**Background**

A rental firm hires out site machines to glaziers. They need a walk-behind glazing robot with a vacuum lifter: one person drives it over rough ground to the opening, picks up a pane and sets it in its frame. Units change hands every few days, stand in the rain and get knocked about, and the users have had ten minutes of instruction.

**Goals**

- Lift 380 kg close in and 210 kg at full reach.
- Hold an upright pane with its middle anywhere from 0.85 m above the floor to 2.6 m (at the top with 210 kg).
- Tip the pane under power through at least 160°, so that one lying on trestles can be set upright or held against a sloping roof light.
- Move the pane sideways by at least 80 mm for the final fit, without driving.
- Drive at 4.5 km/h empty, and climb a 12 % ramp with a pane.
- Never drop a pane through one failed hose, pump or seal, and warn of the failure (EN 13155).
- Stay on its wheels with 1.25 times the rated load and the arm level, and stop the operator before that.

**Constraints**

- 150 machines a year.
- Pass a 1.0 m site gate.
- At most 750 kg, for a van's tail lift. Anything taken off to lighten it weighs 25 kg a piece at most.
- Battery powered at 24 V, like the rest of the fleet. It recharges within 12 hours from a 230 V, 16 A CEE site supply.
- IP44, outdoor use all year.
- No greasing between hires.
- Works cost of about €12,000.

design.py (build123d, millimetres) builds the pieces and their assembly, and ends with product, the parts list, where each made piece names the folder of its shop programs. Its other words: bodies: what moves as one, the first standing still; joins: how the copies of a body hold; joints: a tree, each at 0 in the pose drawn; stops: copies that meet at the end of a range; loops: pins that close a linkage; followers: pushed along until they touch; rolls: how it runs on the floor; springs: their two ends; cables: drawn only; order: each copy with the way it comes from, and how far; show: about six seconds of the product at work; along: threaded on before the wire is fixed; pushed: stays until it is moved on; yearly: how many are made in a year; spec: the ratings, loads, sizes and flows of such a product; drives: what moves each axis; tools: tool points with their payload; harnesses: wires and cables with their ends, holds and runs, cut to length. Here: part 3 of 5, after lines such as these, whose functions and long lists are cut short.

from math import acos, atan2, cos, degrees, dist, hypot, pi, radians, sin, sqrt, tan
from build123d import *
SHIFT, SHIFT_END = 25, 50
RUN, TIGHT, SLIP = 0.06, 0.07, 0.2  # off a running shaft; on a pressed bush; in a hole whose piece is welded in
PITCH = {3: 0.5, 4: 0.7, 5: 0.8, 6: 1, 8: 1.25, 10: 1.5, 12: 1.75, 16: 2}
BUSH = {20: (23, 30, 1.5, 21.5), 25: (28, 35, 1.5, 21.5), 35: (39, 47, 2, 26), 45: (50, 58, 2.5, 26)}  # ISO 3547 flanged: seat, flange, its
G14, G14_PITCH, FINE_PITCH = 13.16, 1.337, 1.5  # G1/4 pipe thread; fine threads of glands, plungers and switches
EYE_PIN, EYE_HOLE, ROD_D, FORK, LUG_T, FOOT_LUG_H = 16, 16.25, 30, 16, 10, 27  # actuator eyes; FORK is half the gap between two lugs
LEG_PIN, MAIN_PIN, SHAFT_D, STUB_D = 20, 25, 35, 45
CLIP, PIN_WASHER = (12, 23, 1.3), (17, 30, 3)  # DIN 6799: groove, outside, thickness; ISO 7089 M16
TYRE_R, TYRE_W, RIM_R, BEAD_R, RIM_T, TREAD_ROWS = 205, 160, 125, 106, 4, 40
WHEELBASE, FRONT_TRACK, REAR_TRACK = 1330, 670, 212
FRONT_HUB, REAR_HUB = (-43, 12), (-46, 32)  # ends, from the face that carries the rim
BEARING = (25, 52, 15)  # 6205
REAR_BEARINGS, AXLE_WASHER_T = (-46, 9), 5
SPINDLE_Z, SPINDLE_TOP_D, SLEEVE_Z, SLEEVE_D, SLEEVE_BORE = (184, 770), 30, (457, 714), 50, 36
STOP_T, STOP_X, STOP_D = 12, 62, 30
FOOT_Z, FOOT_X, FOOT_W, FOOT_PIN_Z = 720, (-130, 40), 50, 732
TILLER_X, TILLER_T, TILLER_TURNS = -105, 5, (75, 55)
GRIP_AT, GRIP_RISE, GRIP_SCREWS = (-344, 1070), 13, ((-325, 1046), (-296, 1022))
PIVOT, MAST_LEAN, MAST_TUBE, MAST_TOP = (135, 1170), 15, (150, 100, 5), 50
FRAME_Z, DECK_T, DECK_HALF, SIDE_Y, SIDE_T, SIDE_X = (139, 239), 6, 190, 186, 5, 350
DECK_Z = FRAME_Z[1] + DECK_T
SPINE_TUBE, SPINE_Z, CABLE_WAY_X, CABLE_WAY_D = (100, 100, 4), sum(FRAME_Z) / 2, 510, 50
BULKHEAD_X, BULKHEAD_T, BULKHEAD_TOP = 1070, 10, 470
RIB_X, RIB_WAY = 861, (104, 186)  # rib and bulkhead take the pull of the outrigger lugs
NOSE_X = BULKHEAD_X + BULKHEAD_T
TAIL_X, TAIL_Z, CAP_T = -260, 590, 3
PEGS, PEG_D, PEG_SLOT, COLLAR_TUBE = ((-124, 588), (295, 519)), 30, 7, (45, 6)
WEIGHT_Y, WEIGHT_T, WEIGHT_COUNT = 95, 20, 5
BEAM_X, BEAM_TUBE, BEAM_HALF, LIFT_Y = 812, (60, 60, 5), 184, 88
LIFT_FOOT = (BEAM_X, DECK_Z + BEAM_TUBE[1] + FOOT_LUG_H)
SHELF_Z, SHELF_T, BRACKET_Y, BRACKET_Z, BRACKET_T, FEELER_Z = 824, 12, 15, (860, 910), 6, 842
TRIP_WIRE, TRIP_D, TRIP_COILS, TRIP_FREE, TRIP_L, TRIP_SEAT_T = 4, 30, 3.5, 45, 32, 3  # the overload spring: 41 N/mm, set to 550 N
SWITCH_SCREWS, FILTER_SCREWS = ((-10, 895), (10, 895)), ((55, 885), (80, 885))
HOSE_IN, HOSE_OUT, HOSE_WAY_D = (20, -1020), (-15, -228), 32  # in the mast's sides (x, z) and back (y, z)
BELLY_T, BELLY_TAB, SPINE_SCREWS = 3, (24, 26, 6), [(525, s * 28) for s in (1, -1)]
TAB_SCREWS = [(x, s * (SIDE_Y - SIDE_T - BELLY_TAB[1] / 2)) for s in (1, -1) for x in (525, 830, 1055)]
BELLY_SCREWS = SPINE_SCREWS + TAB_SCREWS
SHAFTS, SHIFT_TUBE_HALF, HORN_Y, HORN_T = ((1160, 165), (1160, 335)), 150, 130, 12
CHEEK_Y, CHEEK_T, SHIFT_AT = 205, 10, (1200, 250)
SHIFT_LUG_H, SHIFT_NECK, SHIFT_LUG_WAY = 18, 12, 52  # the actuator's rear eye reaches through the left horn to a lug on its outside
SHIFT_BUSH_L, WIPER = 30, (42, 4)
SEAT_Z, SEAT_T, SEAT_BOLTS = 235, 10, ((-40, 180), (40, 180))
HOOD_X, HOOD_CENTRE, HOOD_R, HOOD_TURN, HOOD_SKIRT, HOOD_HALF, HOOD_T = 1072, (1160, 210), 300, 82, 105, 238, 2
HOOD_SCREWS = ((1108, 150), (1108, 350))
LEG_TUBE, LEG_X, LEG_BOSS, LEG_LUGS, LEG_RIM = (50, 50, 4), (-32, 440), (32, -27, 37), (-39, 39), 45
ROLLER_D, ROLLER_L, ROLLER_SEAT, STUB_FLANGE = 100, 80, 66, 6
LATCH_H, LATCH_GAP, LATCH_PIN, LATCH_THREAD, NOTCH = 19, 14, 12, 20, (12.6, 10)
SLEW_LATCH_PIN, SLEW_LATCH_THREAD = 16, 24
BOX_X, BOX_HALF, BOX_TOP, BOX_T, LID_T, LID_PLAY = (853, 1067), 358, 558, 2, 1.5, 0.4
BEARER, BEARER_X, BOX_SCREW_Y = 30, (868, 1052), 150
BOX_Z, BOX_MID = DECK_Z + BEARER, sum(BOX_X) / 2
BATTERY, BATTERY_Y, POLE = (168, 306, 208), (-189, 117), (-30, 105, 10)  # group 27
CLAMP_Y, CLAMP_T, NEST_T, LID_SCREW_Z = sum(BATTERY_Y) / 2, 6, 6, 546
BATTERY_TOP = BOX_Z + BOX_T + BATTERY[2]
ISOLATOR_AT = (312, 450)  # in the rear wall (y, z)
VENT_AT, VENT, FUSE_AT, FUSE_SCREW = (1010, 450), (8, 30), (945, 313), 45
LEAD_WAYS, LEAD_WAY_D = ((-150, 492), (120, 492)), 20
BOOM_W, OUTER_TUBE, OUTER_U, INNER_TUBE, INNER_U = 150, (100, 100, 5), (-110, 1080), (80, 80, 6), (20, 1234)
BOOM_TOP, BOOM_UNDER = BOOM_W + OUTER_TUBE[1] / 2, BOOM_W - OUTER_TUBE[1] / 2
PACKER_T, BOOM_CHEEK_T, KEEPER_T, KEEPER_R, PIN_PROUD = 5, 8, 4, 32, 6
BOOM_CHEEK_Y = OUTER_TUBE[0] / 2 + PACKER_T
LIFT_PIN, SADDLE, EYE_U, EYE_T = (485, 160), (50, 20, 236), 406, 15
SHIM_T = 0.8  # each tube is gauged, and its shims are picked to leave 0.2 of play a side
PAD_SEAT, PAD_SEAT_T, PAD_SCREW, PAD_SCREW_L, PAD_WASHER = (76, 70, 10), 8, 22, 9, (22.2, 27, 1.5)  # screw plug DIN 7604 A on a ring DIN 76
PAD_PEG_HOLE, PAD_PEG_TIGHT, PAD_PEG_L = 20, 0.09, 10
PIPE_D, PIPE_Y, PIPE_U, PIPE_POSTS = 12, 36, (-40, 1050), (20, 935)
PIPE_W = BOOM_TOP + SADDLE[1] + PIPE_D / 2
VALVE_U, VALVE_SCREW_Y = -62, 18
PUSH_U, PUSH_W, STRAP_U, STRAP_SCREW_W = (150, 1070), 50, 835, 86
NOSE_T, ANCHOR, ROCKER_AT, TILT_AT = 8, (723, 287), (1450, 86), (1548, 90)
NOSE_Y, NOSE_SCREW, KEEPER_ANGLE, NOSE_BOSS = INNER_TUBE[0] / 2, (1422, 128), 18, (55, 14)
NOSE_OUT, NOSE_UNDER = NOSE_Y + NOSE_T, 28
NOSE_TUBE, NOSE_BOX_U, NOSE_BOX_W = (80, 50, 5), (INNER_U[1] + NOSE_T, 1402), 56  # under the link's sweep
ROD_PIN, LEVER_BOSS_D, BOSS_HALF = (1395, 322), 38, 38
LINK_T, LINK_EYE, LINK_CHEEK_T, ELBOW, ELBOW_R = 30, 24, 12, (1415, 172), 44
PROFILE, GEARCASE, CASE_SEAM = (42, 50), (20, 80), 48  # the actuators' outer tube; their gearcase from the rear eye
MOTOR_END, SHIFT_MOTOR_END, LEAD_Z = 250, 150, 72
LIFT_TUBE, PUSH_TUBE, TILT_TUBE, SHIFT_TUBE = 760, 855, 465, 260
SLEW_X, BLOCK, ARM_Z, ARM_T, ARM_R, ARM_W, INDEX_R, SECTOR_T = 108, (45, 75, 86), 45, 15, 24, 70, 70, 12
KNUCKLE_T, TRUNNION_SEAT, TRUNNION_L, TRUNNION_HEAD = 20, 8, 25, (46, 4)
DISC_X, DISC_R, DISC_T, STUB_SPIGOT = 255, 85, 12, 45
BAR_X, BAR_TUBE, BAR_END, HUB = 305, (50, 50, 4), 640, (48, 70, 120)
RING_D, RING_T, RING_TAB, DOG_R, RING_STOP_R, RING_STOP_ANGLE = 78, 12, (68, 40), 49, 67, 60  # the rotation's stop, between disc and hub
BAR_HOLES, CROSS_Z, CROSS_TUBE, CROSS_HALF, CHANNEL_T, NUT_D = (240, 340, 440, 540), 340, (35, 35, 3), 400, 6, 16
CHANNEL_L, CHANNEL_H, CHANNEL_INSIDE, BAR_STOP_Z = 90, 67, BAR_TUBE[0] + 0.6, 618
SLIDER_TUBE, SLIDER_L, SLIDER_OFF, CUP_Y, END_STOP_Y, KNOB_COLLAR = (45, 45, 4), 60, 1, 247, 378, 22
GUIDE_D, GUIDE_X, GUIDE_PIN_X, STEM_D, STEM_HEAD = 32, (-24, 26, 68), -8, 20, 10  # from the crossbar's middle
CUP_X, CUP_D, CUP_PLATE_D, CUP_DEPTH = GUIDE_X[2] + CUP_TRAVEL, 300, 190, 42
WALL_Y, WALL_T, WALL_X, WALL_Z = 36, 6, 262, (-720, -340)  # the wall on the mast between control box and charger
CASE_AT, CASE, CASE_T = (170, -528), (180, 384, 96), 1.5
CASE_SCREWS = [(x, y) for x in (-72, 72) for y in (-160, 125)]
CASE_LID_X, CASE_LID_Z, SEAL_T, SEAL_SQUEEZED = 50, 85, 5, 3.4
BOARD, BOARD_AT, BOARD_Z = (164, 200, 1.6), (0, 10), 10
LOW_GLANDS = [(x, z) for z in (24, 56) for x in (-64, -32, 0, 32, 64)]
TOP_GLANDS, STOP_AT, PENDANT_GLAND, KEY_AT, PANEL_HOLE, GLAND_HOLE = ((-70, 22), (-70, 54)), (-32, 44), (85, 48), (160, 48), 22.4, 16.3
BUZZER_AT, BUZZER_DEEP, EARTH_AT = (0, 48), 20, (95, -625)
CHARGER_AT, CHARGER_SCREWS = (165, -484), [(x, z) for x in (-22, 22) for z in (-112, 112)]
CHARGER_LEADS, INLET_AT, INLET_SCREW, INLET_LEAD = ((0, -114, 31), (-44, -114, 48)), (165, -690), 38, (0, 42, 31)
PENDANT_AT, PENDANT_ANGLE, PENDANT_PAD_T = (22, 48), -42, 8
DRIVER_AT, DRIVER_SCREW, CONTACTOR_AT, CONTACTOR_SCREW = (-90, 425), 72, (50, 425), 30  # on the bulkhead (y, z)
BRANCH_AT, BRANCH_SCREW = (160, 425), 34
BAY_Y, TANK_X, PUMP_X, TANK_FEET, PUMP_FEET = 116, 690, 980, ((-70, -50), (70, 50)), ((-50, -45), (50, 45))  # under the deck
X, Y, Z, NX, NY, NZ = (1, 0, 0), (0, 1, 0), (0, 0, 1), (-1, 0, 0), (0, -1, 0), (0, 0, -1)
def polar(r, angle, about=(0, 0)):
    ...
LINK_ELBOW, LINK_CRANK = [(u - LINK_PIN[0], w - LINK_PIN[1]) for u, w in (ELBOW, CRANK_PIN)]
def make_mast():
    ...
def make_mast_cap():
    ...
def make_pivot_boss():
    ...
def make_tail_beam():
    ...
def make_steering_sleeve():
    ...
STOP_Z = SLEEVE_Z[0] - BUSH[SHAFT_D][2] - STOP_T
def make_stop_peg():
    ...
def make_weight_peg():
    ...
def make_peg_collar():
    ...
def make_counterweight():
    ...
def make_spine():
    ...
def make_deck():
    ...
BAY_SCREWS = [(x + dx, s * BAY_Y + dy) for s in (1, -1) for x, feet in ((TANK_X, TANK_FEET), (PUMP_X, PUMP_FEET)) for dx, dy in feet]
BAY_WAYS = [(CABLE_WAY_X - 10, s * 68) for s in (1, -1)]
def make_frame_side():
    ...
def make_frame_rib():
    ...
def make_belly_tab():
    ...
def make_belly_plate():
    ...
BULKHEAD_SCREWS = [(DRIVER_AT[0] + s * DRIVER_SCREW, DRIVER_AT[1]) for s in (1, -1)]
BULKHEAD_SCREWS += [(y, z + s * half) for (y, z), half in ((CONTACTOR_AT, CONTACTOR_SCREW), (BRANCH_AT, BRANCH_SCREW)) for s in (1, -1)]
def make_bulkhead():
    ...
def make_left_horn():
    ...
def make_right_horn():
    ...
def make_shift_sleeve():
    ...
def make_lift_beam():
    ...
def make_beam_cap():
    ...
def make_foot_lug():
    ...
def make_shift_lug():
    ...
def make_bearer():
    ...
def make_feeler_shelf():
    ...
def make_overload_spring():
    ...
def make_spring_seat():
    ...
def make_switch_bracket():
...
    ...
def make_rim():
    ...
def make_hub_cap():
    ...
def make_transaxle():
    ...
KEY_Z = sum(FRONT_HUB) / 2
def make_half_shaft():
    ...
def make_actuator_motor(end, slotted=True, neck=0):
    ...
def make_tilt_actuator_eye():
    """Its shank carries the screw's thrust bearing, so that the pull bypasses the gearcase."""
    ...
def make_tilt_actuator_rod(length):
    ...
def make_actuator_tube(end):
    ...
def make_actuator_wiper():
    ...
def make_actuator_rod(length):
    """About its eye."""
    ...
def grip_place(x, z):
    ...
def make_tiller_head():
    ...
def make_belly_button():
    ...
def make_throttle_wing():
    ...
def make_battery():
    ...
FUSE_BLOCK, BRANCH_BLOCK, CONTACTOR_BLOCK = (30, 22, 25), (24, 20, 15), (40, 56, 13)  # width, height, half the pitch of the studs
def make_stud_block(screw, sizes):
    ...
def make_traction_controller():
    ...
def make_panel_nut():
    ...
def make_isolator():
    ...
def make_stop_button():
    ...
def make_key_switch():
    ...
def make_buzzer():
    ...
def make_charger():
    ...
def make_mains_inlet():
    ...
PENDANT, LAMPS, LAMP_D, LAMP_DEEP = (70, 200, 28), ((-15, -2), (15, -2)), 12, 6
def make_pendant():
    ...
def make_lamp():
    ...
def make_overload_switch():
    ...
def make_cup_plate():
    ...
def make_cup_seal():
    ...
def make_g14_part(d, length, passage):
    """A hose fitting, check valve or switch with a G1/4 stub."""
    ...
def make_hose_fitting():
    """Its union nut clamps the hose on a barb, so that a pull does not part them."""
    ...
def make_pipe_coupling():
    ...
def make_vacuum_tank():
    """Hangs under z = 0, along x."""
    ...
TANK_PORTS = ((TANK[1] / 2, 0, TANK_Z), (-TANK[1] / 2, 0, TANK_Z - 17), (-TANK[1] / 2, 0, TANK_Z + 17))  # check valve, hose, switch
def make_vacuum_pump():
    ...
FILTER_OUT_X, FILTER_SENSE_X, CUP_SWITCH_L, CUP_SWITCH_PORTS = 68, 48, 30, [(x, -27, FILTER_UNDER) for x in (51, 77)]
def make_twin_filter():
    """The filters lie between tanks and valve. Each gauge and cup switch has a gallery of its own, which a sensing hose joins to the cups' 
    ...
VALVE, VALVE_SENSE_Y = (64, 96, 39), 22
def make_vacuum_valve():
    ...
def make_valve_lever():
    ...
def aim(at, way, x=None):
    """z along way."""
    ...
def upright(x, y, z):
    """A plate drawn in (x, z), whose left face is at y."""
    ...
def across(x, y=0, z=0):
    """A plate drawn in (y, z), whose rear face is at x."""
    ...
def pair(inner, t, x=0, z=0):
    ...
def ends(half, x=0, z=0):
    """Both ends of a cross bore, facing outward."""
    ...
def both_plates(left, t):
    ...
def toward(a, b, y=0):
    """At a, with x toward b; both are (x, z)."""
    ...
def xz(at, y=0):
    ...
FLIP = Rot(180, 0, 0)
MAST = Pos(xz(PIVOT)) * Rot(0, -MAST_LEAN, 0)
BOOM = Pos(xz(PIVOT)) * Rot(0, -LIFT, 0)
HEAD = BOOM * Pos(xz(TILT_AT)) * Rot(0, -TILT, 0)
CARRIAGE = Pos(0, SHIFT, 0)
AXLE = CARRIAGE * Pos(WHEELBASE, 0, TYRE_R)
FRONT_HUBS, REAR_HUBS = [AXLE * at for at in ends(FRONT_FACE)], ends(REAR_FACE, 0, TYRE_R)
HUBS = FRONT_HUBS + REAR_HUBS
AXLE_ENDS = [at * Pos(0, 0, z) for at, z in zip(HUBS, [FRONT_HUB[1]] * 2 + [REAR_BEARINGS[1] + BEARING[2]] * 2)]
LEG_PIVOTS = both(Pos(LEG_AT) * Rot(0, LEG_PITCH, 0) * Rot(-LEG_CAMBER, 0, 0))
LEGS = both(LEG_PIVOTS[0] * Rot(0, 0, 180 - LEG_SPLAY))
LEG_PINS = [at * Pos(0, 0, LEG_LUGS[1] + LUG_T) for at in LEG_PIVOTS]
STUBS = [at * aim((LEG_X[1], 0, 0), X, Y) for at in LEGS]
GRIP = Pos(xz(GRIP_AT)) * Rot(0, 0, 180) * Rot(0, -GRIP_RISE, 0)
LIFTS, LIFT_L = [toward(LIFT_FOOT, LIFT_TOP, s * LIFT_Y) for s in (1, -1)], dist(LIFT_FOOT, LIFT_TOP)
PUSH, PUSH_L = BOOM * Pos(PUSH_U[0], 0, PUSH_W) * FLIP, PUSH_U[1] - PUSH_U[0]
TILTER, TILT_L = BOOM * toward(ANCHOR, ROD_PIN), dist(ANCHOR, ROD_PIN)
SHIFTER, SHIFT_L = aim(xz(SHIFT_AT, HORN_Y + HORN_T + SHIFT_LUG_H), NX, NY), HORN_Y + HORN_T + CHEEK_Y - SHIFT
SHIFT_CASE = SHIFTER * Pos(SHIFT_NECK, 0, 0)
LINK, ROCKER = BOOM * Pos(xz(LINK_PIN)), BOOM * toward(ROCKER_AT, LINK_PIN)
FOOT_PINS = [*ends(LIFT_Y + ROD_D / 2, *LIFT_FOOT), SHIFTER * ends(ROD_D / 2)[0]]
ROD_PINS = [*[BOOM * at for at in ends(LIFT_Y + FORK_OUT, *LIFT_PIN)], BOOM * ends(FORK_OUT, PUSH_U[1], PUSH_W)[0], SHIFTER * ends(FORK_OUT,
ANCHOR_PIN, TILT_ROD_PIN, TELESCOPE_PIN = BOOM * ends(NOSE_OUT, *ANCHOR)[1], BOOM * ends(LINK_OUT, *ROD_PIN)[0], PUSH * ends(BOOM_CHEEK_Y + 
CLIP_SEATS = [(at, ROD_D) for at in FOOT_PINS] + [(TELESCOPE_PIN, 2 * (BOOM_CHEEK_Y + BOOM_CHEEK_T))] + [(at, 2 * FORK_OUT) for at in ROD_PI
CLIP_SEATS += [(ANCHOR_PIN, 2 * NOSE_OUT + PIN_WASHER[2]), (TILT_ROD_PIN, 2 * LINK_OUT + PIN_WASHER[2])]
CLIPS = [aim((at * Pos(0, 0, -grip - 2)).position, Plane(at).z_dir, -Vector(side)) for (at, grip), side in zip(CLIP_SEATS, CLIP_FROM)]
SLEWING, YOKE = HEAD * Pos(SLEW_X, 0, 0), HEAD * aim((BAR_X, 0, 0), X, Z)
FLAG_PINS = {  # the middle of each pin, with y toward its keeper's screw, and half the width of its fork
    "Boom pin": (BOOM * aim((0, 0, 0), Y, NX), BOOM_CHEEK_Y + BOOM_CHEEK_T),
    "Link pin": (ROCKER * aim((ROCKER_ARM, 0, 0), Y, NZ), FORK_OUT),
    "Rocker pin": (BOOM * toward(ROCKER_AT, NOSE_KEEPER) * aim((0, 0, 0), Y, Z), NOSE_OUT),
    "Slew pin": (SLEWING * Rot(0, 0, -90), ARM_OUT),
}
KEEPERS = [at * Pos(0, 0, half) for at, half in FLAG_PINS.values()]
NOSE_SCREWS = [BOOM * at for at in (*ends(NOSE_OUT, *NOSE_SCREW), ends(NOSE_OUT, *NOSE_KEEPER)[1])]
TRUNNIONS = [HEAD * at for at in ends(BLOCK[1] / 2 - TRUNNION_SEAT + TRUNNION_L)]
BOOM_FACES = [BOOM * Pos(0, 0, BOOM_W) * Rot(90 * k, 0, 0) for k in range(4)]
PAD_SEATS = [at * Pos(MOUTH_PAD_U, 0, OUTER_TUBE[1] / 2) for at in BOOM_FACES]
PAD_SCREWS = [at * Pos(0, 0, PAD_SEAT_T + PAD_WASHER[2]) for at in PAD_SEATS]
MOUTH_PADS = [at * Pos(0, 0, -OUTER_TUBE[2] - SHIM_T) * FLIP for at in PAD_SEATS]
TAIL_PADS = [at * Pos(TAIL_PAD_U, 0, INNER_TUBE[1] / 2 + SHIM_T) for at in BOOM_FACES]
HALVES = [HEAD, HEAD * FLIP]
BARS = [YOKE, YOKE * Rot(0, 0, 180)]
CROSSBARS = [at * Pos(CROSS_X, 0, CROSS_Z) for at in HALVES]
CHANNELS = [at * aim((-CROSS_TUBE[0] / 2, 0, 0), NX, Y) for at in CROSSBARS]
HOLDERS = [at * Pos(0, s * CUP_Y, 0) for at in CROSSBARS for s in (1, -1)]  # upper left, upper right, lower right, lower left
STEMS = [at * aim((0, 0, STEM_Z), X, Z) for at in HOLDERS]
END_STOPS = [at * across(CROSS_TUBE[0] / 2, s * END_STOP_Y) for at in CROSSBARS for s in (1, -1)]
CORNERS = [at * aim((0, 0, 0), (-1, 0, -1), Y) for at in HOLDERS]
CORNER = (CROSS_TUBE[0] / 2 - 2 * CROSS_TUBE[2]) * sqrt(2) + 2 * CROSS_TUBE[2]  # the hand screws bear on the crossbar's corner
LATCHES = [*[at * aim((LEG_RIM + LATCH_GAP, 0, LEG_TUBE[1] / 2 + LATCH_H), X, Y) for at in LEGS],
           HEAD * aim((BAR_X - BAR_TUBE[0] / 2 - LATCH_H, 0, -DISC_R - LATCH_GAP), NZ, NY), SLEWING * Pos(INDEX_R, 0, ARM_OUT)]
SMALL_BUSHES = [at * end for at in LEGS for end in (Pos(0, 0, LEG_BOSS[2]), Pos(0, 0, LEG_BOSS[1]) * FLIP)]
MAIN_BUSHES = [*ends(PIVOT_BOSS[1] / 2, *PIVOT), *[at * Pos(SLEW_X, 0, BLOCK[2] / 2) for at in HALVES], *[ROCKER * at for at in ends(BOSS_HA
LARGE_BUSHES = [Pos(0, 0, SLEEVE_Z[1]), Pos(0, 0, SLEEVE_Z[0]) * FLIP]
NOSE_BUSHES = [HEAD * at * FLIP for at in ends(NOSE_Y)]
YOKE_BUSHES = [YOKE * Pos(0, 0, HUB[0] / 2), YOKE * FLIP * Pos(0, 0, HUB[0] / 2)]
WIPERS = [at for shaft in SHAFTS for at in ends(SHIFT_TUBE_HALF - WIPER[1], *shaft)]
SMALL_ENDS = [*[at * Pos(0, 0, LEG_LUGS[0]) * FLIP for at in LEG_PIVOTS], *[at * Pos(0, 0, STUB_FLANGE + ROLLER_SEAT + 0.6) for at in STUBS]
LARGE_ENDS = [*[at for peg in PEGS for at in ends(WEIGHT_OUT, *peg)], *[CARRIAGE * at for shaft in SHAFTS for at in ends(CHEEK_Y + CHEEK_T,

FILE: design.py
TRIP = Pos(0, 0, SHELF_Z - TRIP_L)

BATTERIES = [Pos(BOX_MID, y, BOX_Z + BOX_T) for y in BATTERY_Y]
FUSE, ISOLATOR = Pos(*FUSE_AT, BOX_Z + BOX_T), aim((BOX_X[0], *ISOLATOR_AT), NX, NZ)
DRIVER, CONTACTOR, BRANCH = across(NOSE_X, *DRIVER_AT), aim((NOSE_X, *CONTACTOR_AT), X, Z), aim((NOSE_X, *BRANCH_AT), X, Z)
TANKS, PUMPS = [[Pos(x, s * BAY_Y, FRAME_Z[1]) for s in (1, -1)] for x in (TANK_X, PUMP_X)]
CHECKS, TANK_OUTLETS, SENSORS = [[at * aim(port, (port[0], 0, 0), Y) for at in TANKS] for port in TANK_PORTS]
CUP_PORTS = [at * Pos(0, 0, GUIDE_X[0] - STEM_HEAD) * FLIP for at in STEMS]
COUPLINGS = [BOOM * aim((PIPE_U[1], s * PIPE_Y, PIPE_W), X, Y) for s in (1, -1)]
VALVE_AT = BOOM * Pos(VALVE_U, 0, BOOM_TOP)
CONTROL = MAST * upright(*xz(CASE_AT, WALL_Y))
LID_SEATS = [*[aim((BOX_MID, s * BOX_HALF, LID_SCREW_Z), (0, s, 0), X) for s in (1, -1)],
             *[CONTROL * aim((x * CASE_LID_X, s * CASE[1] / 2, CASE_LID_Z), (0, s, 0), X) for s in (1, -1) for x in (1, -1)]]
CLINCHES = [*[at * Pos(0, 0, -t) * FLIP for at, t in zip(LID_SEATS, [BOX_T] * 2 + [CASE_T] * 4)], *[Pos(*at, BOX_Z) * FLIP for at in FUSE_SCREWS]]
GLANDS = [*[CONTROL * aim((x, -CASE[1] / 2, z), NY, X) for x, z in LOW_GLANDS], *[CONTROL * aim((x, CASE[1] / 2, z), Y, X) for x, z in TOP_GLANDS],
          CONTROL * aim((CASE[0] / 2, *PENDANT_GLAND), X, Y)]
THICK = (2, 4, 5, 9)  # the glands of the supply, the charger and the lift actuators
THIN = [k for k in range(1, len(GLANDS) + 1) if k not in THICK]
GLAND_NAMES = [f"Large gland-{THICK.index(k) + 1}" if k in THICK else f"Small gland-{THIN.index(k) + 1}" for k in range(1, len(GLANDS) + 1)]
STOP = CONTROL * aim(xz(STOP_AT, CASE[1] / 2), Y, X)
KEY_SWITCH, BUZZER = [CONTROL * aim((CASE[0] / 2, *at), X, Y) for at in (KEY_AT, BUZZER_AT)]
PANEL_NUTS = [*[at * Pos(0, 0, -CASE_T) * FLIP for at in (STOP, KEY_SWITCH, BUZZER)], ISOLATOR]
CHARGER, INLET, EARTH = [MAST * aim(xz(at, WALL_Y + WALL_T), Y, NX) for at in (CHARGER_AT, INLET_AT, EARTH_AT)]
HOOK = BOOM * upright(*xz(PENDANT_AT, -BOOM_CHEEK_Y - BOOM_CHEEK_T)) * Rot(0, 0, PENDANT_ANGLE)
HOSE_WAYS = [*[MAST * aim(xz(HOSE_IN, s * (MAST_TUBE[1] / 2 - MAST_TUBE[2])), (0, s, 0), X) for s in (1, -1)], MAST * aim((MAST_TUBE[2] - MAST_TUBE[0] / 2, *HOSE_OUT), NX, Y)]
BAY_MOUTHS = [Pos(*at, FRAME_Z[1]) for at in BAY_WAYS]
SPINE_MOUTHS = [Pos(CABLE_WAY_X, 0, DECK_Z - BULKHEAD_T), across(BULKHEAD_X, 0, SPINE_Z - 10), *[across(RIB_X, s * RIB_WAY[0], RIB_WAY[1]) for s in (1, -1)]]


def bridge(on, frame, at, up, along):
    return on, frame * aim(at, Vector(along).cross(Vector(up)), along)


BRIDGES = {
    "spine": bridge("Mast-1", MAST, (MAST_TUBE[0] / 2, 3, -890), X, NZ),
    "mast front": bridge("Mast-1", MAST, (MAST_TUBE[0] / 2, 28, -215), X, (0, 1, 2)),
    "mast rear": bridge("Mast-1", Pos(), (185, -MAST_TUBE[1] / 2, 790), NY, (1, 0, -1)),
    "mast side": bridge("Mast-1", Pos(), (265, -MAST_TUBE[1] / 2, 660), NY, (4, 0, -3)),
    "mast foot": bridge("Mast-1", MAST, (50, -MAST_TUBE[1] / 2, -730), NY, NZ),
    "way": bridge("Bulkhead-1", Pos(), (NOSE_X, -55, SPINE_Z - 10), X, NY),
    "bulkhead": bridge("Bulkhead-1", Pos(), (NOSE_X, -112, 290), X, Z),
    "fuse": bridge("Bulkhead-1", Pos(), (NOSE_X, 10, 365), X, Y),
    **{f"bay {k}": bridge("Spine-1", Pos(), (TANK_X, s * SPINE_TUBE[0] / 2, 150), (0, s, 0), X) for k, s in ((1, 1), (2, -1))},
    "tiller foot": bridge("Tiller foot-1", Pos(), (-100, 0, FOOT_Z), NZ, (2, -1, 0)),
    "tiller arm": bridge("Tiller side-1", Pos(), (-235, FOOT_W / 2, 888), NY, xz(polar(1, -TILLER_TURNS[0]))),
    **{f"boom {k}": bridge("Outer boom-1", BOOM, (u, 36, BOOM_UNDER), NZ, X) for k, u in enumerate(range(390, 940, 180), 1)},
    "nose": bridge("Nose plate-1", BOOM, (1225, NOSE_OUT, 148), Y, (4, 0, 3)),
    "nose arm": bridge("Nose plate-1", BOOM, (1205, NOSE_OUT, 288), Y, (-4, 0, 1)),
    "mast top": bridge("Mast-1", MAST, (-MAST_TUBE[0] / 2, -36, -160), NX, Z),
}


def bridges(*pieces):
    return [k for k, (on, _) in enumerate(BRIDGES.values(), 1) if on.rpartition("-")[0] in pieces]


if __name__ == "__main__":
    def copies(piece, places):
        return [at * piece for at in places]

    assembly = Compound(children=[
        MAST * make_mast(),  # Mast-1
        *copies(make_mast_cap(), [MAST * Pos(0, 0, MAST_TOP), aim((TAIL_X, 0, TAIL_Z), NX, Z)]),  # Mast cap
        aim(xz(PIVOT), Y) * make_pivot_boss(),  # Pivot boss-1
        Pos(0, 0, TAIL_Z) * make_tail_beam(),  # Tail beam-1
        Pos(0, 0, SLEEVE_Z[0]) * make_steering_sleeve(),  # Steering sleeve-1
        Pos(STOP_X, 0, STOP_Z) * make_stop_peg(),  # Stop peg-1
        *copies(make_weight_peg(), [aim(xz(at), Y) for at in PEGS]),  # Weight peg
        *copies(make_peg_collar(), [at for peg in PEGS for at in ends(MAST_TUBE[1] / 2, *peg)]),  # Peg collar
        *copies(make_counterweight(), [at for k in range(WEIGHT_COUNT) for at in pair(WEIGHT_Y + k * WEIGHT_T, WEIGHT_T)]),  # Counterweight
        Pos(0, 0, SPINE_Z) * make_spine(),  # Spine-1
        Pos(0, 0, FRAME_Z[1]) * make_deck(),  # Deck-1
        *copies(make_frame_side(), both_plates(Pos(0, 0, FRAME_Z[0]), FRAME_Z[1] - FRAME_Z[0])),  # Frame side
        *copies(make_frame_rib(), both_plates(across(RIB_X), BULKHEAD_T)),  # Frame rib
        *copies(make_belly_tab(), [Pos(*at, FRAME_Z[0]) for at in TAB_SCREWS]),  # Belly tab
        Pos(0, 0, FRAME_Z[0] - BELLY_T) * make_belly_plate(),  # Belly plate-1
        across(BULKHEAD_X) * make_bulkhead(),  # Bulkhead-1
        pair(HORN_Y, HORN_T)[0] * make_left_horn(),  # Left horn-1
        pair(HORN_Y, HORN_T)[1] * make_right_horn(),  # Right horn-1
        *copies(make_shift_sleeve(), [aim(xz(at), Y) for at in SHAFTS]),  # Shift sleeve
        Pos(BEAM_X, 0, DECK_Z + BEAM_TUBE[1] / 2) * Rot(0, 0, 90) * make_lift_beam(),  # Lift beam-1
        *copies(make_beam_cap(), pair(BEAM_HALF, CAP_T, BEAM_X, DECK_Z + BEAM_TUBE[1] / 2)),  # Beam cap
        *copies(make_foot_lug(), pair(LIFT_Y - LUG_T / 2, LUG_T, *LIFT_FOOT)),  # Foot lug
        *copies(make_shift_lug(), [SHIFTER * at * Rot(0, 0, 90) for at in (upright(0, LUG_T / 2, 0), *pair(FORK, LUG_T, SHIFT_L))]),  # Shift lug
        *copies(make_bearer(), [Pos(x, 0, DECK_Z + BEARER / 2) * Rot(0, 0, 90) for x in BEARER_X]),  # Bearer
        Pos(0, 0, SHELF_Z) * make_feeler_shelf(),  # Feeler shelf-1
        upright(0, BRACKET_Y + BRACKET_T, 0) * make_switch_bracket(),  # Switch bracket-1
        MAST * Pos(0, WALL_Y, 0) * make_charger_wall(),  # Charger wall-1
        MAST * Pos(0, WALL_Y + 0.5, WALL_Z[1]) * make_charger_roof(),  # Charger roof-1
        EARTH * make_earth_stud(),  # Earth stud-1

        *copies(make_lower_leg_lug(), both_plates(LEG_PIVOTS[0] * Pos(0, 0, LEG_LUGS[0]), LUG_T)),  # Lower leg lug
        *copies(make_upper_leg_lug(), both_plates(LEG_PIVOTS[0] * Pos(0, 0, LEG_LUGS[1]), LUG_T)),  # Upper leg lug
        *copies(make_leg(), LEGS),  # Leg
        *copies(make_leg_boss(), LEGS),  # Leg boss
        *copies(make_leg_pin(), LEG_PINS),  # Leg pin
        *copies(make_roller_stub(), STUBS),  # Roller stub
        *copies(make_roller(), [at * Pos(0, 0, STUB_FLANGE + 0.3) for at in STUBS]),  # Roller
        *copies(make_latch_lug(), [at * Pos(0, 0, -LUG_T) for at in LATCHES[:3]]),  # Latch lug
        *copies(make_plunger_body(LATCH_PIN, LATCH_THREAD, 12), LATCHES[:3]),  # Plunger body
        *copies(make_plunger_pin(LATCH_PIN, LATCH_GAP + NOTCH[1] - 1), LATCHES[:3]),  # Plunger pin
        LATCHES[3] * make_plunger_body(SLEW_LATCH_PIN, SLEW_LATCH_THREAD, ARM_T + 1),  # Slew plunger body-1
        LATCHES[3] * make_plunger_pin(SLEW_LATCH_PIN, ARM_OUT - BLOCK[2] / 2 + SECTOR_T, handle=40),  # Slew plunger pin-1

        Pos() * make_spindle(),  # Spindle-1
        aim((0, 0, TYRE_R), Y, X) * make_rear_axle(),  # Rear axle-1
        Pos(0, 0, STOP_Z) * make_stop_plate(),  # Stop plate-1
        Pos(0, 0, FOOT_Z + FOOT_W / 2) * make_tiller_foot(),  # Tiller foot-1
        aim((0, -FOOT_W / 2, FOOT_PIN_Z), Y) * make_spring_pin(10, FOOT_W),  # Tiller dowel-1
        *copies(make_tiller_side(), pair(FOOT_W / 2, TILLER_T)),  # Tiller side
        upright(0, FOOT_W / 2, 0) * make_tiller_strap(),  # Tiller strap-1
        GRIP * make_tiller_head(),  # Tiller head-1
        GRIP * make_belly_button(),  # Belly button-1
        *copies(make_throttle_wing(), [GRIP * at for at in pair(49, 24, 235)]),  # Throttle wing
        *copies(make_button_screw(6, 20), [at for screw in GRIP_SCREWS for at in ends(FOOT_W / 2 + TILLER_T, *screw)]),  # Tiller screw
        Pos(0, 0, FEELER_Z) * make_hex_bolt(10, 90),  # Feeler bolt-1
        *copies(make_nut(10, 8.4), [Pos(0, 0, SPINDLE_Z[1]), TRIP * Pos(0, 0, -TRIP_SEAT_T) * FLIP]),  # Feeler nut
        TRIP * make_spring_seat(),  # Spring seat-1
        TRIP * make_overload_spring(),  # Overload spring-1
        *copies(make_rear_hub(), REAR_HUBS),  # Rear hub
        *copies(make_ring(BEARING[0], 33.6, BEARING[2]), [at * Pos(0, 0, z) for at in REAR_HUBS for z in REAR_BEARINGS]),  # Bearing inner ring
        *copies(make_ring(33.8, *BEARING[1:]), [at * Pos(0, 0, z) for at in REAR_HUBS for z in REAR_BEARINGS]),  # Bearing outer ring
        *copies(make_bearing_spacer(), REAR_HUBS),  # Bearing spacer
        *copies(make_hub_cap(), [at * Pos(0, 0, REAR_HUB[1]) for at in REAR_HUBS]),  # Hub cap
        *copies(make_front_hub(), FRONT_HUBS),  # Front hub
        *copies(make_key(), [at * Pos(0, 0, KEY_Z) for at in FRONT_HUBS]),  # Hub key
        *copies(make_axle_washer(), AXLE_ENDS),  # Axle washer
        *copies(make_nut(16, 14.8, 4.8), [*[at * Pos(0, 0, AXLE_WASHER_T) for at in AXLE_ENDS], YOKE * Pos(0, 0, HUB_FACE + 5)]),  # Axle nut

        *copies(make_rim(), [at * Pos(0, 0, RIM_T / 2) for at in HUBS]),  # Rim
        *copies(make_tyre(), [at * Pos(0, 0, RIM_T / 2) for at in HUBS]),  # Tyre
        *copies(make_hex_bolt(12, 16), [at * Pos(*bolt, RIM_T) for at in HUBS for bolt in WHEEL_BOLTS]),  # Wheel bolt

        *copies(make_shift_shaft(), [aim(xz(at, SHIFT), Y) for at in SHAFTS]),  # Shift shaft
        *copies(make_carriage_cheek(), [CARRIAGE * at for at in pair(CHEEK_Y, CHEEK_T)]),  # Carriage cheek
        *copies(make_axle_seat(), [CARRIAGE * at for at in both_plates(Pos(WHEELBASE, 0, SEAT_Z), SEAT_T)]),  # Axle seat
        *copies(make_hood_post(), [CARRIAGE * at for screw in HOOD_SCREWS for at in ends(CHEEK_Y + CHEEK_T, *screw)]),  # Hood post
        AXLE * make_transaxle(),  # Transaxle-1
        *copies(make_half_shaft(), FRONT_HUBS),  # Half shaft
        *copies(make_hex_bolt(10, 25), [AXLE * Pos(x, s * y, SEAT_Z - TYRE_R - 15) * FLIP for s in (1, -1) for x, y in SEAT_BOLTS]),  # Axle bolt
        upright(0, SHIFT + HOOD_HALF, 0) * make_hood_top(),  # Hood top-1
        *copies(make_hood_side(), [CARRIAGE * at for at in pair(HOOD_HALF, HOOD_T)]),  # Hood side
        *copies(make_button_screw(6, 12), [CARRIAGE * at for screw in HOOD_SCREWS for at in ends(HOOD_HALF + HOOD_T, *screw)]),  # Hood screw
        SHIFT_CASE * make_actuator_motor(SHIFT_MOTOR_END, neck=SHIFT_NECK),  # Shift actuator motor-1
        SHIFT_CASE * make_actuator_tube(SHIFT_TUBE),  # Shift actuator tube-1
        SHIFTER * Pos(SHIFT_L, 0, 0) * make_actuator_rod(200),  # Shift actuator rod-1

        Pos(0, 0, BOX_Z) * make_battery_tray(),  # Battery tray-1
        across(BOX_X[0]) * make_battery_rear_wall(),  # Battery rear wall-1
        across(BOX_X[1] - BOX_T) * make_battery_front_wall(),  # Battery front wall-1
        Pos(BOX_MID, 0, BOX_TOP + 2 * LID_T) * FLIP * make_battery_lid(),  # Battery lid-1
        Pos(0, 0, BOX_Z + BOX_T) * make_battery_nest(),  # Battery nest-1
        *copies(make_button_screw(6, 16), [Pos(*at, BOX_Z + BOX_T + NEST_T) for at in BOX_SCREWS]),  # Tray screw
        *copies(make_battery(), BATTERIES),  # Battery
        Pos(BOX_MID, CLAMP_Y, BATTERY_TOP) * make_battery_clamp(),  # Battery clamp-1
        *copies(make_rod(8, -250, 0), [Pos(x, CLAMP_Y, BATTERY_TOP + 28) for x in BEARER_X]),  # Clamp rod
        *copies(make_nut(8, 6.8), [Pos(x, CLAMP_Y, BATTERY_TOP + CLAMP_T) for x in BEARER_X]),  # Clamp nut
        *copies(make_clinch_nut(), CLINCHES),  # Clinch nut
        *copies(make_button_screw(5, 10), [at * Pos(0, 0, LID_T + LID_PLAY) for at in LID_SEATS]),  # Lid screw

        BOOM_FACES[0] * make_outer_boom(),  # Outer boom-1
        BOOM * across(OUTER_U[0] - CAP_T, 0, BOOM_W) * make_boom_cap(),  # Boom cap-1
        *copies(make_cheek_packer(), [BOOM * at for at in pair(OUTER_TUBE[0] / 2, PACKER_T)]),  # Cheek packer
        *copies(make_boom_cheek(), [BOOM * at for at in pair(BOOM_CHEEK_Y, BOOM_CHEEK_T)]),  # Boom cheek
        FLAG_PINS["Boom pin"][0] * make_boom_pin(),  # Boom pin-1
        *copies(make_keeper(), KEEPERS),  # Keeper
        *copies(make_button_screw(8, 12), [at * Pos(0, KEEPER_R, KEEPER_T) for at in KEEPERS]),  # Keeper screw
        BOOM * Pos(LIFT_PIN[0], 0, BOOM_TOP + SADDLE[1] / 2) * Rot(0, 0, 90) * make_lift_saddle(),  # Lift saddle-1
        *copies(make_rod_lug(), [BOOM * Pos(0, s * LIFT_Y, 0) * at * Rot(0, 0, 180) for s in (1, -1) for at in pair(FORK, LUG_T, *LIFT_PIN)]),  # Rod lug
        *copies(make_cheek_boss(), [PUSH * at for at in ends(0)[::-1]]),  # Cheek boss
        BOOM * upright(STRAP_U, PROFILE[0] / 2, 0) * make_strap_block(),  # Strap block-1
        BOOM * Pos(STRAP_U, 0, 0) * make_tube_strap(),  # Tube strap-1
        *copies(make_button_screw(6, 12), [BOOM * at for at in ends(PROFILE[0] / 2 + 2, STRAP_U, STRAP_SCREW_W)]),  # Strap screw
        BOOM * across(EYE_U, 0, BOOM_TOP) * make_lifting_eye(),  # Lifting eye-1
        *copies(make_pipe_post(), [BOOM * Pos(u, 0, BOOM_TOP + SADDLE[1] / 2) * Rot(0, 0, 90) for u in PIPE_POSTS]),  # Pipe post
        *copies(make_vacuum_pipe(), [BOOM * across(PIPE_U[0], s * PIPE_Y, PIPE_W) for s in (1, -1)]),  # Vacuum pipe
        HOOK * make_pendant_pad(),  # Pendant pad-1
        *copies(make_pad_seat(), PAD_SEATS),  # Pad seat
        *copies(make_pad_shim(), [at * Pos(0, 0, -SHIM_T) for at in MOUTH_PADS + TAIL_PADS]),  # Pad shim
        *copies(make_mouth_pad(), MOUTH_PADS),  # Mouth pad
        *copies(make_pad_peg(), [at * Pos(0, 0, -PAD_SCREW_L - PAD_PEG_L) for at in PAD_SCREWS]),  # Pad peg
        *copies(make_ring(*PAD_WASHER), [at * Pos(0, 0, PAD_SEAT_T) for at in PAD_SEATS]),  # Pad washer
        *copies(make_screw_plug(), PAD_SCREWS),  # Pad screw
        *copies(make_actuator_motor(MOTOR_END), LIFTS),  # Lift actuator motor
        *copies(make_actuator_tube(LIFT_TUBE), LIFTS),  # Lift actuator tube
        *copies(make_actuator_wiper(), LIFTS),  # Lift actuator wiper
        *copies(make_actuator_rod(755), [at * Pos(LIFT_L, 0, 0) for at in LIFTS]),  # Lift actuator rod
        PUSH * make_actuator_motor(MOTOR_END),  # Telescope actuator motor-1
        PUSH * make_actuator_tube(PUSH_TUBE),  # Telescope actuator tube-1
        PUSH * Pos(PUSH_L, 0, 0) * make_actuator_rod(825),  # Telescope actuator rod-1
        *copies(make_foot_pin(), FOOT_PINS),  # Foot pin
        *copies(make_rod_pin(), ROD_PINS),  # Rod pin
        ANCHOR_PIN * make_anchor_pin(),  # Anchor pin-1
        TELESCOPE_PIN * make_telescope_pin(),  # Telescope pin-1
        TILT_ROD_PIN * make_tilt_rod_pin(),  # Tilt rod pin-1
        *copies(make_e_clip(), CLIPS),  # Pin clip
        *copies(make_ring(*PIN_WASHER), [at * Pos(0, 0, -grip) for at, grip in CLIP_SEATS[-2:]]),  # Pin washer

        BOOM_FACES[0] * make_inner_boom(),  # Inner boom-1
        *copies(make_tail_pad(), TAIL_PADS),  # Tail pad
        *copies(make_nose_plate(), [BOOM * at for at in pair(NOSE_Y, NOSE_T)]),  # Nose plate
        BOOM * across(INNER_U[1]) * make_nose_wall(),  # Nose wall-1
        BOOM * Pos(0, 0, NOSE_BOX_W) * make_nose_box(),  # Nose box-1
        BOOM * across(NOSE_BOX_U[1], 0, NOSE_BOX_W) * make_nose_cap(),  # Nose cap-1
        *copies(make_nose_boss(), [HEAD * at for at in ends(NOSE_Y)]),  # Nose boss
        *copies(make_button_screw(8, 10), NOSE_SCREWS),  # Nose screw
        BOOM * Pos(xz(ANCHOR)) * make_anchor_fork(),  # Anchor fork-1
        *copies(make_push_lug(), [BOOM * at for at in pair(FORK, LUG_T)]),  # Push lug
        TILTER * make_actuator_motor(MOTOR_END, slotted=False),  # Tilt actuator motor-1
        TILTER * make_tilt_actuator_eye(),  # Tilt actuator eye-1
        TILTER * make_actuator_tube(TILT_TUBE),  # Tilt actuator tube-1
        TILTER * Pos(TILT_L, 0, 0) * make_tilt_actuator_rod(425),  # Tilt actuator rod-1
        *copies(make_rocker(), [ROCKER * at for at in pair(FORK, LUG_T)]),  # Rocker
        ROCKER * aim((0, 0, 0), Y) * make_lever_boss(),  # Lever boss-1
        FLAG_PINS["Rocker pin"][0] * make_rocker_pin(),  # Rocker pin-1
        LINK * upright(0, LINK_T / 2, 0) * make_tilt_link(),  # Tilt link-1
        *copies(make_link_cheek(), [BOOM * toward(ELBOW, ROD_PIN) * at for at in pair(LINK_T / 2, LINK_CHEEK_T)]),  # Link cheek
        *copies(make_ring(MAIN_PIN, BUSH[MAIN_PIN][0] + TIGHT, LINK_T), [LINK * upright(*xz(at, LINK_T / 2)) for at in ((0, 0), LINK_CRANK)]),  # Link bush
        FLAG_PINS["Link pin"][0] * make_link_pin(),  # Link pin-1
        *copies(make_trunnion(), TRUNNIONS),  # Trunnion
        *copies(make_hex_bolt(12, 40), [at * Pos(0, 0, TRUNNION_HEAD[1]) for at in TRUNNIONS]),  # Trunnion bolt

        HEAD * pair(BLOCK[1] / 2 - KNUCKLE_T, KNUCKLE_T)[0] * make_left_knuckle_cheek(),  # Left knuckle cheek-1
        HEAD * pair(BLOCK[1] / 2 - KNUCKLE_T, KNUCKLE_T)[1] * make_right_knuckle_cheek(),  # Right knuckle cheek-1
        HEAD * aim(xz(CRANK_AT), Y) * make_crank_pin(),  # Crank pin-1
        *copies(make_set_screw(8, 10), [HEAD * Pos(xz(CRANK_AT, s * (BLOCK[1] - KNUCKLE_T) / 2)) * Pos(0, 0, (MAIN_PIN - RUN) / 2 + 10) for s in (1, -1)]),  # Crank screw
        SLEWING * make_slew_block(),  # Slew block-1
        SLEWING * Pos(0, 0, BLOCK[2] / 2 - SECTOR_T) * make_slew_sector(),  # Slew sector-1
        SLEWING * Pos(SLEW_STOP_R, 0, ARM_Z) * FLIP * make_cap_screw(8, 12),  # Slew stop screw-1
        *copies(make_slew_arm(), [at * Pos(SLEW_X, 0, ARM_Z) for at in HALVES]),  # Slew arm
        FLAG_PINS["Slew pin"][0] * make_slew_pin(),  # Slew pin-1
        SLEWING * Pos(0, 0, ARM_OUT + KEEPER_T + PIN_PROUD) * make_eye_bolt(),  # Eye bolt-1
        HEAD * across(DISC_X) * make_index_disc(),  # Index disc-1
        HEAD * across(DISC_X + DISC_T + 0.5) * make_stop_ring(),  # Stop ring-1
        *copies(make_cap_screw(10, 12), [*[HEAD * across(DISC_X + DISC_T, *at) for at in RING_STOPS], YOKE * Pos(DOG_R, 0, -HUB[0] / 2) * FLIP]),  # Rotation stop screw
        YOKE * make_yoke_stub(),  # Yoke stub-1
        YOKE * Pos(0, 0, HUB_FACE) * make_ring(17.5, 56, 5),  # Yoke washer-1
        YOKE * make_yoke_hub(),  # Yoke hub-1
        *copies(make_yoke_bar(), BARS),  # Yoke bar
        *copies(make_tube_plug(*BAR_TUBE), [at * across(BAR_END) for at in BARS]),  # Bar plug
        *copies(make_button_screw(8, 10), [at * Pos(BAR_STOP_Z, 0, -BAR_TUBE[1] / 2) * FLIP for at in BARS]),  # Bar stop screw
        *copies(make_crossbar(), [at * across(0) for at in CROSSBARS]),  # Crossbar
        *copies(make_crossbar_channel(), CHANNELS),  # Crossbar channel
        *copies(make_channel_back(), [at * Pos(0, 0, CHANNEL_T + CHANNEL_INSIDE) for at in CHANNELS]),  # Channel back
        *copies(make_crossbar_nut(), [at * across(0) for at in CROSSBARS]),  # Crossbar nut
        *copies(make_tube_plug(*CROSS_TUBE), [at * end for at in CROSSBARS for end in ends(CROSS_HALF)]),  # Crossbar plug
        *copies(make_cap_screw(6, 45), END_STOPS),  # End stop screw
        *copies(make_nut(6, 5.2, 1.8), [at * Pos(0, 0, -CROSS_TUBE[0]) * FLIP for at in END_STOPS]),  # End stop nut
        *copies(make_star_knob(80), [at * aim((BAR_X - BAR_TUBE[0] / 2, 0, CROSS_Z), NX, Y) for at in HALVES]),  # Crossbar knob
        *copies(make_slider(), [at * Pos(-SLIDER_OFF, 0, -SLIDER_OFF) * Rot(0, 0, 90) for at in HOLDERS]),  # Slider
        *copies(make_slider_nut(), [at * Pos(0, 0, CORNER + 1) for at in CORNERS]),  # Slider nut
        *copies(make_star_knob(25), [at * Pos(0, 0, CORNER + 25) for at in CORNERS]),  # Slider knob
        *copies(make_stem_guide(), STEMS),  # Stem guide
        *copies(make_spring_pin(4, 8), [at * across(GUIDE_D / 2 - 8, 0, GUIDE_PIN_X) for at in STEMS]),  # Guide pin
        *copies(make_cup_stem(), STEMS),  # Cup stem
        *copies(make_cup_spring(), [at * Pos(0, 0, GUIDE_X[1]) for at in STEMS]),  # Cup spring
        *copies(make_cup_plate(), [at * Pos(0, 0, CUP_X) for at in STEMS]),  # Cup plate
        *copies(make_cup_seal(), [at * Pos(0, 0, CUP_X) for at in STEMS]),  # Cup seal

        *copies(make_bush(LEG_PIN), SMALL_BUSHES),  # Small bush
        *copies(make_bush(MAIN_PIN), MAIN_BUSHES),  # Main bush
        *copies(make_bush(SHAFT_D), LARGE_BUSHES),  # Large bush
        *copies(make_bush(SHAFT_D, NOSE_BOSS[1] + BUSH[SHAFT_D][2]), NOSE_BUSHES),  # Nose bush
        *copies(make_bush(STUB_D), YOKE_BUSHES),  # Yoke bush
        *copies(make_ring(SHAFT_D, BUSH[SHAFT_D][0] + TIGHT, SHIFT_BUSH_L), [at * FLIP for at in WIPERS]),  # Shift bush
        *copies(make_ring(SHAFT_D - RUN, WIPER[0] + SLIP, WIPER[1]), WIPERS),  # Shift wiper
        *copies(make_ring(9, 28, 3), SMALL_ENDS),  # Small washer
        *copies(make_button_screw(8, 16), [at * Pos(0, 0, 3) for at in SMALL_ENDS]),  # Small end screw
        *copies(make_ring(13.5, 44, 4), LARGE_ENDS),  # Large washer
        *copies(make_hex_bolt(12, 25), [at * Pos(0, 0, 4) for at in LARGE_ENDS]),  # Large end screw

        CONTROL * make_control_case(),  # Control case-1
        CONTROL * Pos(0, 0, CASE[2] + SEAL_SQUEEZED + CASE_T) * FLIP * make_control_lid(),  # Control lid-1
        CONTROL * Pos(0, 0, CASE[2] + SEAL_SQUEEZED) * FLIP * make_lid_seal(),  # Lid seal-1
        *copies(make_button_screw(5, 8), [CONTROL * Pos(*at, CASE_T) for at in CASE_SCREWS]),  # Case screw
        *copies(make_ring(3, 4.2, BOARD_Z), [CONTROL * Pos(at) for at in BOARD_POSTS]),  # Standoff
        CONTROL * Pos(*BOARD_AT, BOARD_Z) * make_control_board(),  # Control board-1
        *copies(make_button_screw(3, 8), [CONTROL * Pos(*at, BOARD_Z + BOARD[2]) for at in BOARD_POSTS]),  # Board screw
        *copies(make_gland(7), [GLANDS[k - 1] for k in THIN]),  # Small gland
        *copies(make_gland(9.5), [GLANDS[k - 1] for k in THICK]),  # Large gland
        *copies(make_gland_nut(), [at * Pos(0, 0, -CASE_T) * FLIP for at in GLANDS]),  # Gland nut
        STOP * make_stop_button(),  # Stop button-1
        KEY_SWITCH * make_key_switch(),  # Key switch-1
        BUZZER * make_buzzer(),  # Buzzer-1
        *copies(make_panel_nut(), PANEL_NUTS),  # Panel nut
        CHARGER * make_charger(),  # Charger-1
        INLET * make_mains_inlet(),  # Mains inlet-1
        *copies(make_button_screw(5, 10), [MAST * aim(xz(at, WALL_Y + WALL_T + 5), Y) for at in WALL_SCREWS]),  # Charger screw
        HOOK * Pos(0, 0, PENDANT_PAD_T) * make_pendant(),  # Pendant-1
        HOOK * Pos(*LAMPS[0], PENDANT_PAD_T + PENDANT[2]) * make_lamp(),  # Ready lamp-1
        HOOK * Pos(*LAMPS[1], PENDANT_PAD_T + PENDANT[2]) * make_lamp(),  # Warning lamp-1
        Pos() * make_overload_switch(),  # Overload switch-1
        *copies(make_cap_screw(4, 35), [aim(xz(at, -BRACKET_Y), NY) for at in SWITCH_SCREWS]),  # Switch screw
        FUSE * make_stud_block(FUSE_SCREW, FUSE_BLOCK),  # Main fuse-1
        ISOLATOR * make_isolator(),  # Isolator-1
        DRIVER * make_traction_controller(),  # Traction controller-1
        CONTACTOR * make_stud_block(CONTACTOR_SCREW, CONTACTOR_BLOCK),  # Contactor-1
        BRANCH * make_stud_block(BRANCH_SCREW, BRANCH_BLOCK),  # Branch fuse-1
        *copies(make_button_screw(5, 10), [*[across(NOSE_X + 4, *at) for at in BULKHEAD_SCREWS], *[Pos(*at, BOX_Z + BOX_T + 4) for at in FUSE_SCREWS]]),  # Unit screw
        *copies(make_grommet(LEAD_WAY_D, BOX_T), [across(BOX_X[1] - BOX_T, *at) for at in LEAD_WAYS]),  # Lead grommet
        *copies(make_grommet(LEAD_WAY_D, DECK_T), BAY_MOUTHS),  # Bay grommet
        *copies(make_grommet(CABLE_WAY_D, BULKHEAD_T), SPINE_MOUTHS),  # Spine grommet
        *copies(make_tie_bridge(), [at for _, at in BRIDGES.values()]),  # Tie bridge

        *copies(make_vacuum_pump(), PUMPS),  # Vacuum pump
        *copies(make_vacuum_tank(), TANKS),  # Vacuum tank
        *copies(make_button_screw(6, 10), [Pos(*at, FRAME_Z[1] - 4) * FLIP for at in BAY_SCREWS]),  # Bay screw
        *copies(make_button_screw(6, 10), [Pos(*at, FRAME_Z[0] - BELLY_T) * FLIP for at in BELLY_SCREWS]),  # Belly screw
        *copies(make_g14_part(17, 34, 6), CHECKS),  # Check valve
        *copies(make_g14_part(24, 42, 0), SENSORS),  # Vacuum switch
        *copies(make_hose_fitting(), TANK_OUTLETS + CUP_PORTS),  # Hose fitting
        *copies(make_grommet(HOSE_WAY_D, MAST_TUBE[2]), HOSE_WAYS),  # Hose grommet
        Pos() * make_twin_filter(),  # Twin filter-1
        *copies(make_g14_part(20, CUP_SWITCH_L, 0), [Pos(at) * FLIP for at in CUP_SWITCH_PORTS]),  # Cup switch
        *copies(make_cap_screw(4, 12), [aim(xz(at, BRACKET_Y - 6), NY) for at in FILTER_SCREWS]),  # Filter screw
        VALVE_AT * make_vacuum_valve(),  # Vacuum valve-1
        VALVE_AT * Pos(0, 0, VALVE[2]) * make_valve_lever(),  # Valve lever-1
        *copies(make_cap_screw(5, 35), [VALVE_AT * Pos(0, s * VALVE_SCREW_Y, VALVE[2] - 9) for s in (1, -1)]),  # Valve screw
        *copies(make_pipe_coupling(), COUPLINGS),  # Pipe coupling
    ])


# ================================================================ the product
def n(name, *numbers):
    return [f"{name}-{k}" for k in numbers or (1,)]


def run(name, last, first=1):
    return n(name, *range(first, last + 1))


def each(names, *numbers):
    return [copy for name in names.split(", ") for copy in n(name, *numbers)]


def made(names, material, finish):
    return {name: {"folder": name.lower().replace(" ", "_"), "material": material, "finish": finish} for name in names.split(", ")}


def standard(names, size):
    return {name: {"bought": size} for name in names.split(", ")}


def unit(what, **parts):
    """A bought unit: each of its parts is (material, finish, grams, threads...)."""
    return {name.replace("_", " "): {"bought": what, "material": material, "finish": finish, "grams": grams, **({"threads": threads} if threads else {})}
            for name, (material, finish, grams, *threads) in parts.items()}

def thread(male, d, a, b, pitch=None):
    a, b = [list(v) if isinstance(v, tuple) else [0, 0, v] for v in (a, b)]
    return {"male": male, "d": d, "pitch": pitch or PITCH[d], "from": a, "to": b}


def actuator(name, what, tube, rod):
    return unit(f"{name.lower()} linear actuator 24 V {what}, self-locking lead screw, brake, end switches, IP66",
                **{f"{name}_actuator_motor": (ALU, BLACK, 3600), f"{name}_actuator_tube": (ALU, "aluminium", tube), f"{name}_actuator_rod": (INOX, "stainless steel", rod),
                   **{"Lift": {"Lift_actuator_wiper": ("PA6", BLACK, 15)}, "Tilt": {"Tilt_actuator_eye": ("steel C45", ZINC, 450)}}.get(name, {})})


S355, S235, DC01, INOX, ALU = "structural steel S355", "mild steel S235", "steel DC01", "stainless steel 304", "aluminium 6061-T6"
BLUE, ZINC, BLACK, RUBBER = "#0f6fc6 paint", "zinc steel", "black plastic", "black rubber"
G14_STUB, NECK = thread(True, G14, 0, -8, G14_PITCH), thread(True, 22, 0, -12, FINE_PITCH)
DRY_BUSH = "maintenance-free bush, PTFE-lined bronze, ISO 3547,"  # needs no grease; bears 140 MPa in slow motion, and sees 56 at most, in the tilt link

PIECES = {
    **made("Mast, Pivot boss, Tail beam, Steering sleeve, Stop peg, Weight peg, Peg collar, Spine, Deck, Bulkhead, Left horn, Right horn, Shift sleeve, "
           "Lift beam, Foot lug, Bearer, Lower leg lug, Upper leg lug, Leg, Leg boss, Latch lug, Roller stub, Tiller foot, Carriage cheek, Axle seat, "
           "Hood post, Outer boom, Cheek packer, Boom cheek, Lift saddle, Rod lug, Cheek boss, Lifting eye, Inner boom, Nose plate, Anchor fork, Push lug, "
           "Frame rib, Tiller side, Pad seat, Nose boss, Nose wall, Nose box, Nose cap, Shift lug", S355, BLUE),
    **made("Mast cap, Counterweight, Frame side, Beam cap, Feeler shelf, Switch bracket, Charger wall, Charger roof, Tiller strap, Boom cap, "
           "Strap block, Pipe post, Vacuum pipe, Pendant pad, Tie bridge, Belly tab", S235, BLUE),
    **made("Belly plate, Hood top, Hood side, Battery tray, Battery rear wall, Battery front wall, Battery lid", DC01, BLUE),
    **made("Control case, Control lid", DC01, "#d4d5cf paint"),
    **made("Tube strap", DC01, ZINC),
    **made("Spindle, Rear axle, Stop plate", S355, "black paint"),
    **made("Boom pin, Keeper, Bearing spacer, Axle washer, Rocker, Lever boss, Tilt link, Link cheek, Left knuckle cheek, Right knuckle cheek, Slew block, Slew sector, "
           "Slew arm, Index disc, Stop ring, Spring seat, Yoke stub, Yoke hub, Yoke bar, Crossbar, Crossbar nut, Slider, Slider nut, Stem guide, Front hub, Rear hub", S355, ZINC),
    **made("Battery clamp, Battery nest, Crossbar channel, Channel back", S235, ZINC),
    **made("Leg pin, Link pin, Slew pin, Rocker pin, Crank pin, Trunnion, Foot pin, Rod pin, Tilt rod pin, Anchor pin, Telescope pin, Cup stem",
           "alloy steel 42CrMo4", ZINC),  # bought quenched and tempered, yield 750
    **made("Shift shaft", "alloy steel 42CrMo4", "chrome"),
    **made("Cup spring, Pad shim", INOX, "stainless steel"),
    **made("Overload spring", "spring steel", "blackened steel"),
    **made("Roller, Tail pad, Mouth pad, Pad peg", "acetal (POM)", "#ebe8dc plastic"),
    **made("Lid seal", "foam", RUBBER),
    **made("Control board", "FR4", "green plastic"),
    # Screws in steel, except the hand screws, go in with medium threadlocker; G1/4 stubs and cup stems with thread sealant
    **standard("Tiller screw", "ISO7380 M6x20"), **standard("Tray screw", "ISO7380 M6x16"), **standard("Nose screw, Bar stop screw", "ISO7380 M8x10"),
    **standard("Feeler bolt", "ISO4017 M10x90"), **standard("Feeler nut", "ISO4032 M10"),
    **standard("Bearing inner ring, Bearing outer ring", "BEARING 6205"),  # ordered as 6205-2RS, sealed on both sides
    **standard("Axle nut", "ISO7040 M16"),
    **standard("Wheel bolt", "ISO4017 M12x16"), **standard("Axle bolt", "ISO4017 M10x25"), **standard("Large end screw", "ISO4017 M12x25"),
    **standard("Hood screw, Strap screw", "ISO7380 M6x12"), **standard("Bay screw, Belly screw", "ISO7380 M6x10"),
    **standard("Clamp rod", "ROD M8x250"), **standard("Clamp nut", "ISO4032 M8"), **standard("Clinch nut", "CLINCH M5"),
    **standard("Lid screw, Charger screw, Unit screw", "ISO7380 M5x10"), **standard("Case screw", "ISO7380 M5x8"),
    **standard("Keeper screw", "ISO7380 M8x12"), **standard("Small end screw", "ISO7380 M8x16"),
    **standard("Standoff", "STANDOFF M3x10"), **standard("Board screw", "ISO7380 M3x8"), **standard("Pin clip", "DIN6799 12"),
    **standard("Rotation stop screw", "ISO4762 M10x12"), **standard("Pin washer", "ISO7089 M16"), **standard("Trunnion bolt", "ISO4017 M12x40"), **standard("Crank screw", "ISO4026 M8x10"),
    **standard("Slew stop screw", "ISO4762 M8x12"), **standard("End stop screw", "ISO4762 M6x45"), **standard("End stop nut", "ISO7040 M6"),
    **standard("Switch screw", "ISO4762 M4x35"), **standard("Filter screw", "ISO4762 M4x12"), **standard("Valve screw", "ISO4762 M5x35"),
    **unit("spring pin 10 x 50, ISO 8752", Tiller_dowel=("spring steel", "blackened steel", 19)),
    **unit("spring pin 4 x 8, ISO 8752", Guide_pin=("spring steel", "blackened steel", 0.5)),
    **unit(f"flanged {DRY_BUSH} 20 x 23 x 21.5", Small_bush=("phosphor bronze", "bronze", 23)),
    **unit(f"flanged {DRY_BUSH} 25 x 28 x 21.5", Main_bush=("phosphor bronze", "bronze", 28)),
    **unit(f"flanged {DRY_BUSH} 35 x 39 x 26", Large_bush=("phosphor bronze", "bronze", 62)),
    **unit(f"flanged {DRY_BUSH} 35 x 39 x 16", Nose_bush=("phosphor bronze", "bronze", 42)),
    **unit(f"flanged {DRY_BUSH} 45 x 50 x 26", Yoke_bush=("phosphor bronze", "bronze", 98)),
    **unit(f"plain {DRY_BUSH} 25 x 28 x 30", Link_bush=("phosphor bronze", "bronze", 33)),
    **unit(f"plain {DRY_BUSH} 35 x 39 x 30", Shift_bush=("phosphor bronze", "bronze", 61)),
    **unit("shaft wiper ring 35 x 42 x 4", Shift_wiper=("rubber NBR", RUBBER, 3)),
    **unit("wide washer 9 x 28 x 3, ISO 7094", Small_washer=(S235, ZINC, 13)),
    **unit("wide washer 13.5 x 44 x 4, ISO 7094", Large_washer=(S235, ZINC, 43)),
    **unit("wide washer 17.5 x 56 x 5, ISO 7094", Yoke_washer=(S235, ZINC, 87)),
    **unit("screw plug M22 x 1.5, short, DIN 7604 A", Pad_screw=(S235, ZINC, 57, thread(True, PAD_SCREW, 0, -PAD_SCREW_L, FINE_PITCH))),
    **unit("sealing ring 22 x 27 x 1.5, soft iron, DIN 7603 A", Pad_washer=(DC01, ZINC, 2)),
    **unit("parallel key 8 x 7 x 40, DIN 6885 A", Hub_key=("steel C45", "steel", 17)),
    **unit("eye bolt M8, DIN 580", Eye_bolt=(S235, ZINC, 50, thread(True, 8, 0, -13))),
    **unit("spring index plunger M20 x 1.5, hardened pin 12, stroke 15",
           Plunger_body=(INOX, "stainless steel", 60, thread(True, LATCH_THREAD, 0, -12, FINE_PITCH)), Plunger_pin=("stainless steel 420", "stainless steel", 110)),
    # A rated pane that is slewed square and then tilted flat puts 20 kN on this pin: 100 MPa of shear, 350 of bending
    **unit("spring index plunger M24 x 1.5 with L-handle, hardened pin 16, stroke 15",
           Slew_plunger_body=("steel C45", ZINC, 85, thread(True, SLEW_LATCH_THREAD, 0, -ARM_T - 1, FINE_PITCH)), Slew_plunger_pin=("stainless steel 420", "stainless steel", 150)),
    **unit("turf wheel 16 x 6.50-8, 10-ply pneumatic tyre for 550 kg on steel rim, 4 x 100", Rim=(DC01, "#a9adb0 paint", 2700), Tyre=("rubber NR", RUBBER, 3900)),
    **unit("hub dust cap 52", Hub_cap=(DC01, ZINC, 40)),
    **unit("transaxle: motor 24 V 1200 W 3000 rpm, spring-applied brake 10 N m, gearbox 45:1 with differential",
           Transaxle=(ALU, "black paint", 25000), Half_shaft=("alloy steel 42CrMo4", "steel", 1100, thread(True, 16, FRONT_HUB[1] + 2, FRONT_HUB[1] + 26))),
    **actuator("Lift", "14 kN 600 mm 6 mm/s 10 A, two Hall channels 5 V", 1900, 1700), **actuator("Telescope", "6.8 kN 500 mm 12 mm/s 10 A", 2000, 1800),
    **actuator("Tilt", "25 kN 295 mm 4.4 mm/s 13 A, holds 33 kN, 510 between its eyes when drawn in", 1200, 1400), **actuator("Shift", "6 kN 100 mm 7 mm/s 6 A, 297 between its eyes when drawn in", 520, 520),
    **unit("tiller head with butterfly throttle and belly switch, 24 V, IP54",
           Tiller_head=("PA6-GF30", "#303234 plastic", 1500, *[thread(False, 6, (x, -FOOT_W / 2, z), (x, FOOT_W / 2, z)) for x, _, z in [grip_place(*at) for at in GRIP_SCREWS]]),
           Belly_button=("PA6", "#c0282a plastic", 80), Throttle_wing=("PA6", "#e87817 plastic", 25)),
    **unit("AGM deep-cycle battery 12 V 100 Ah, M8 studs", Battery=("PP", "#3a3d40 plastic", 30000)),
    **unit("ribbed plug for square tube 50 x 4", Bar_plug=("LDPE", "grey plastic", 14)),
    **unit("ribbed plug for square tube 35 x 3", Crossbar_plug=("LDPE", "grey plastic", 7)),
    **unit("star knob screw M10 x 80, class 8.8", Crossbar_knob=("steel C45", BLACK, 90, thread(True, 10, 0, -80))),
    **unit("star knob screw M10 x 25", Slider_knob=(S235, BLACK, 60, thread(True, 10, 0, -25))),
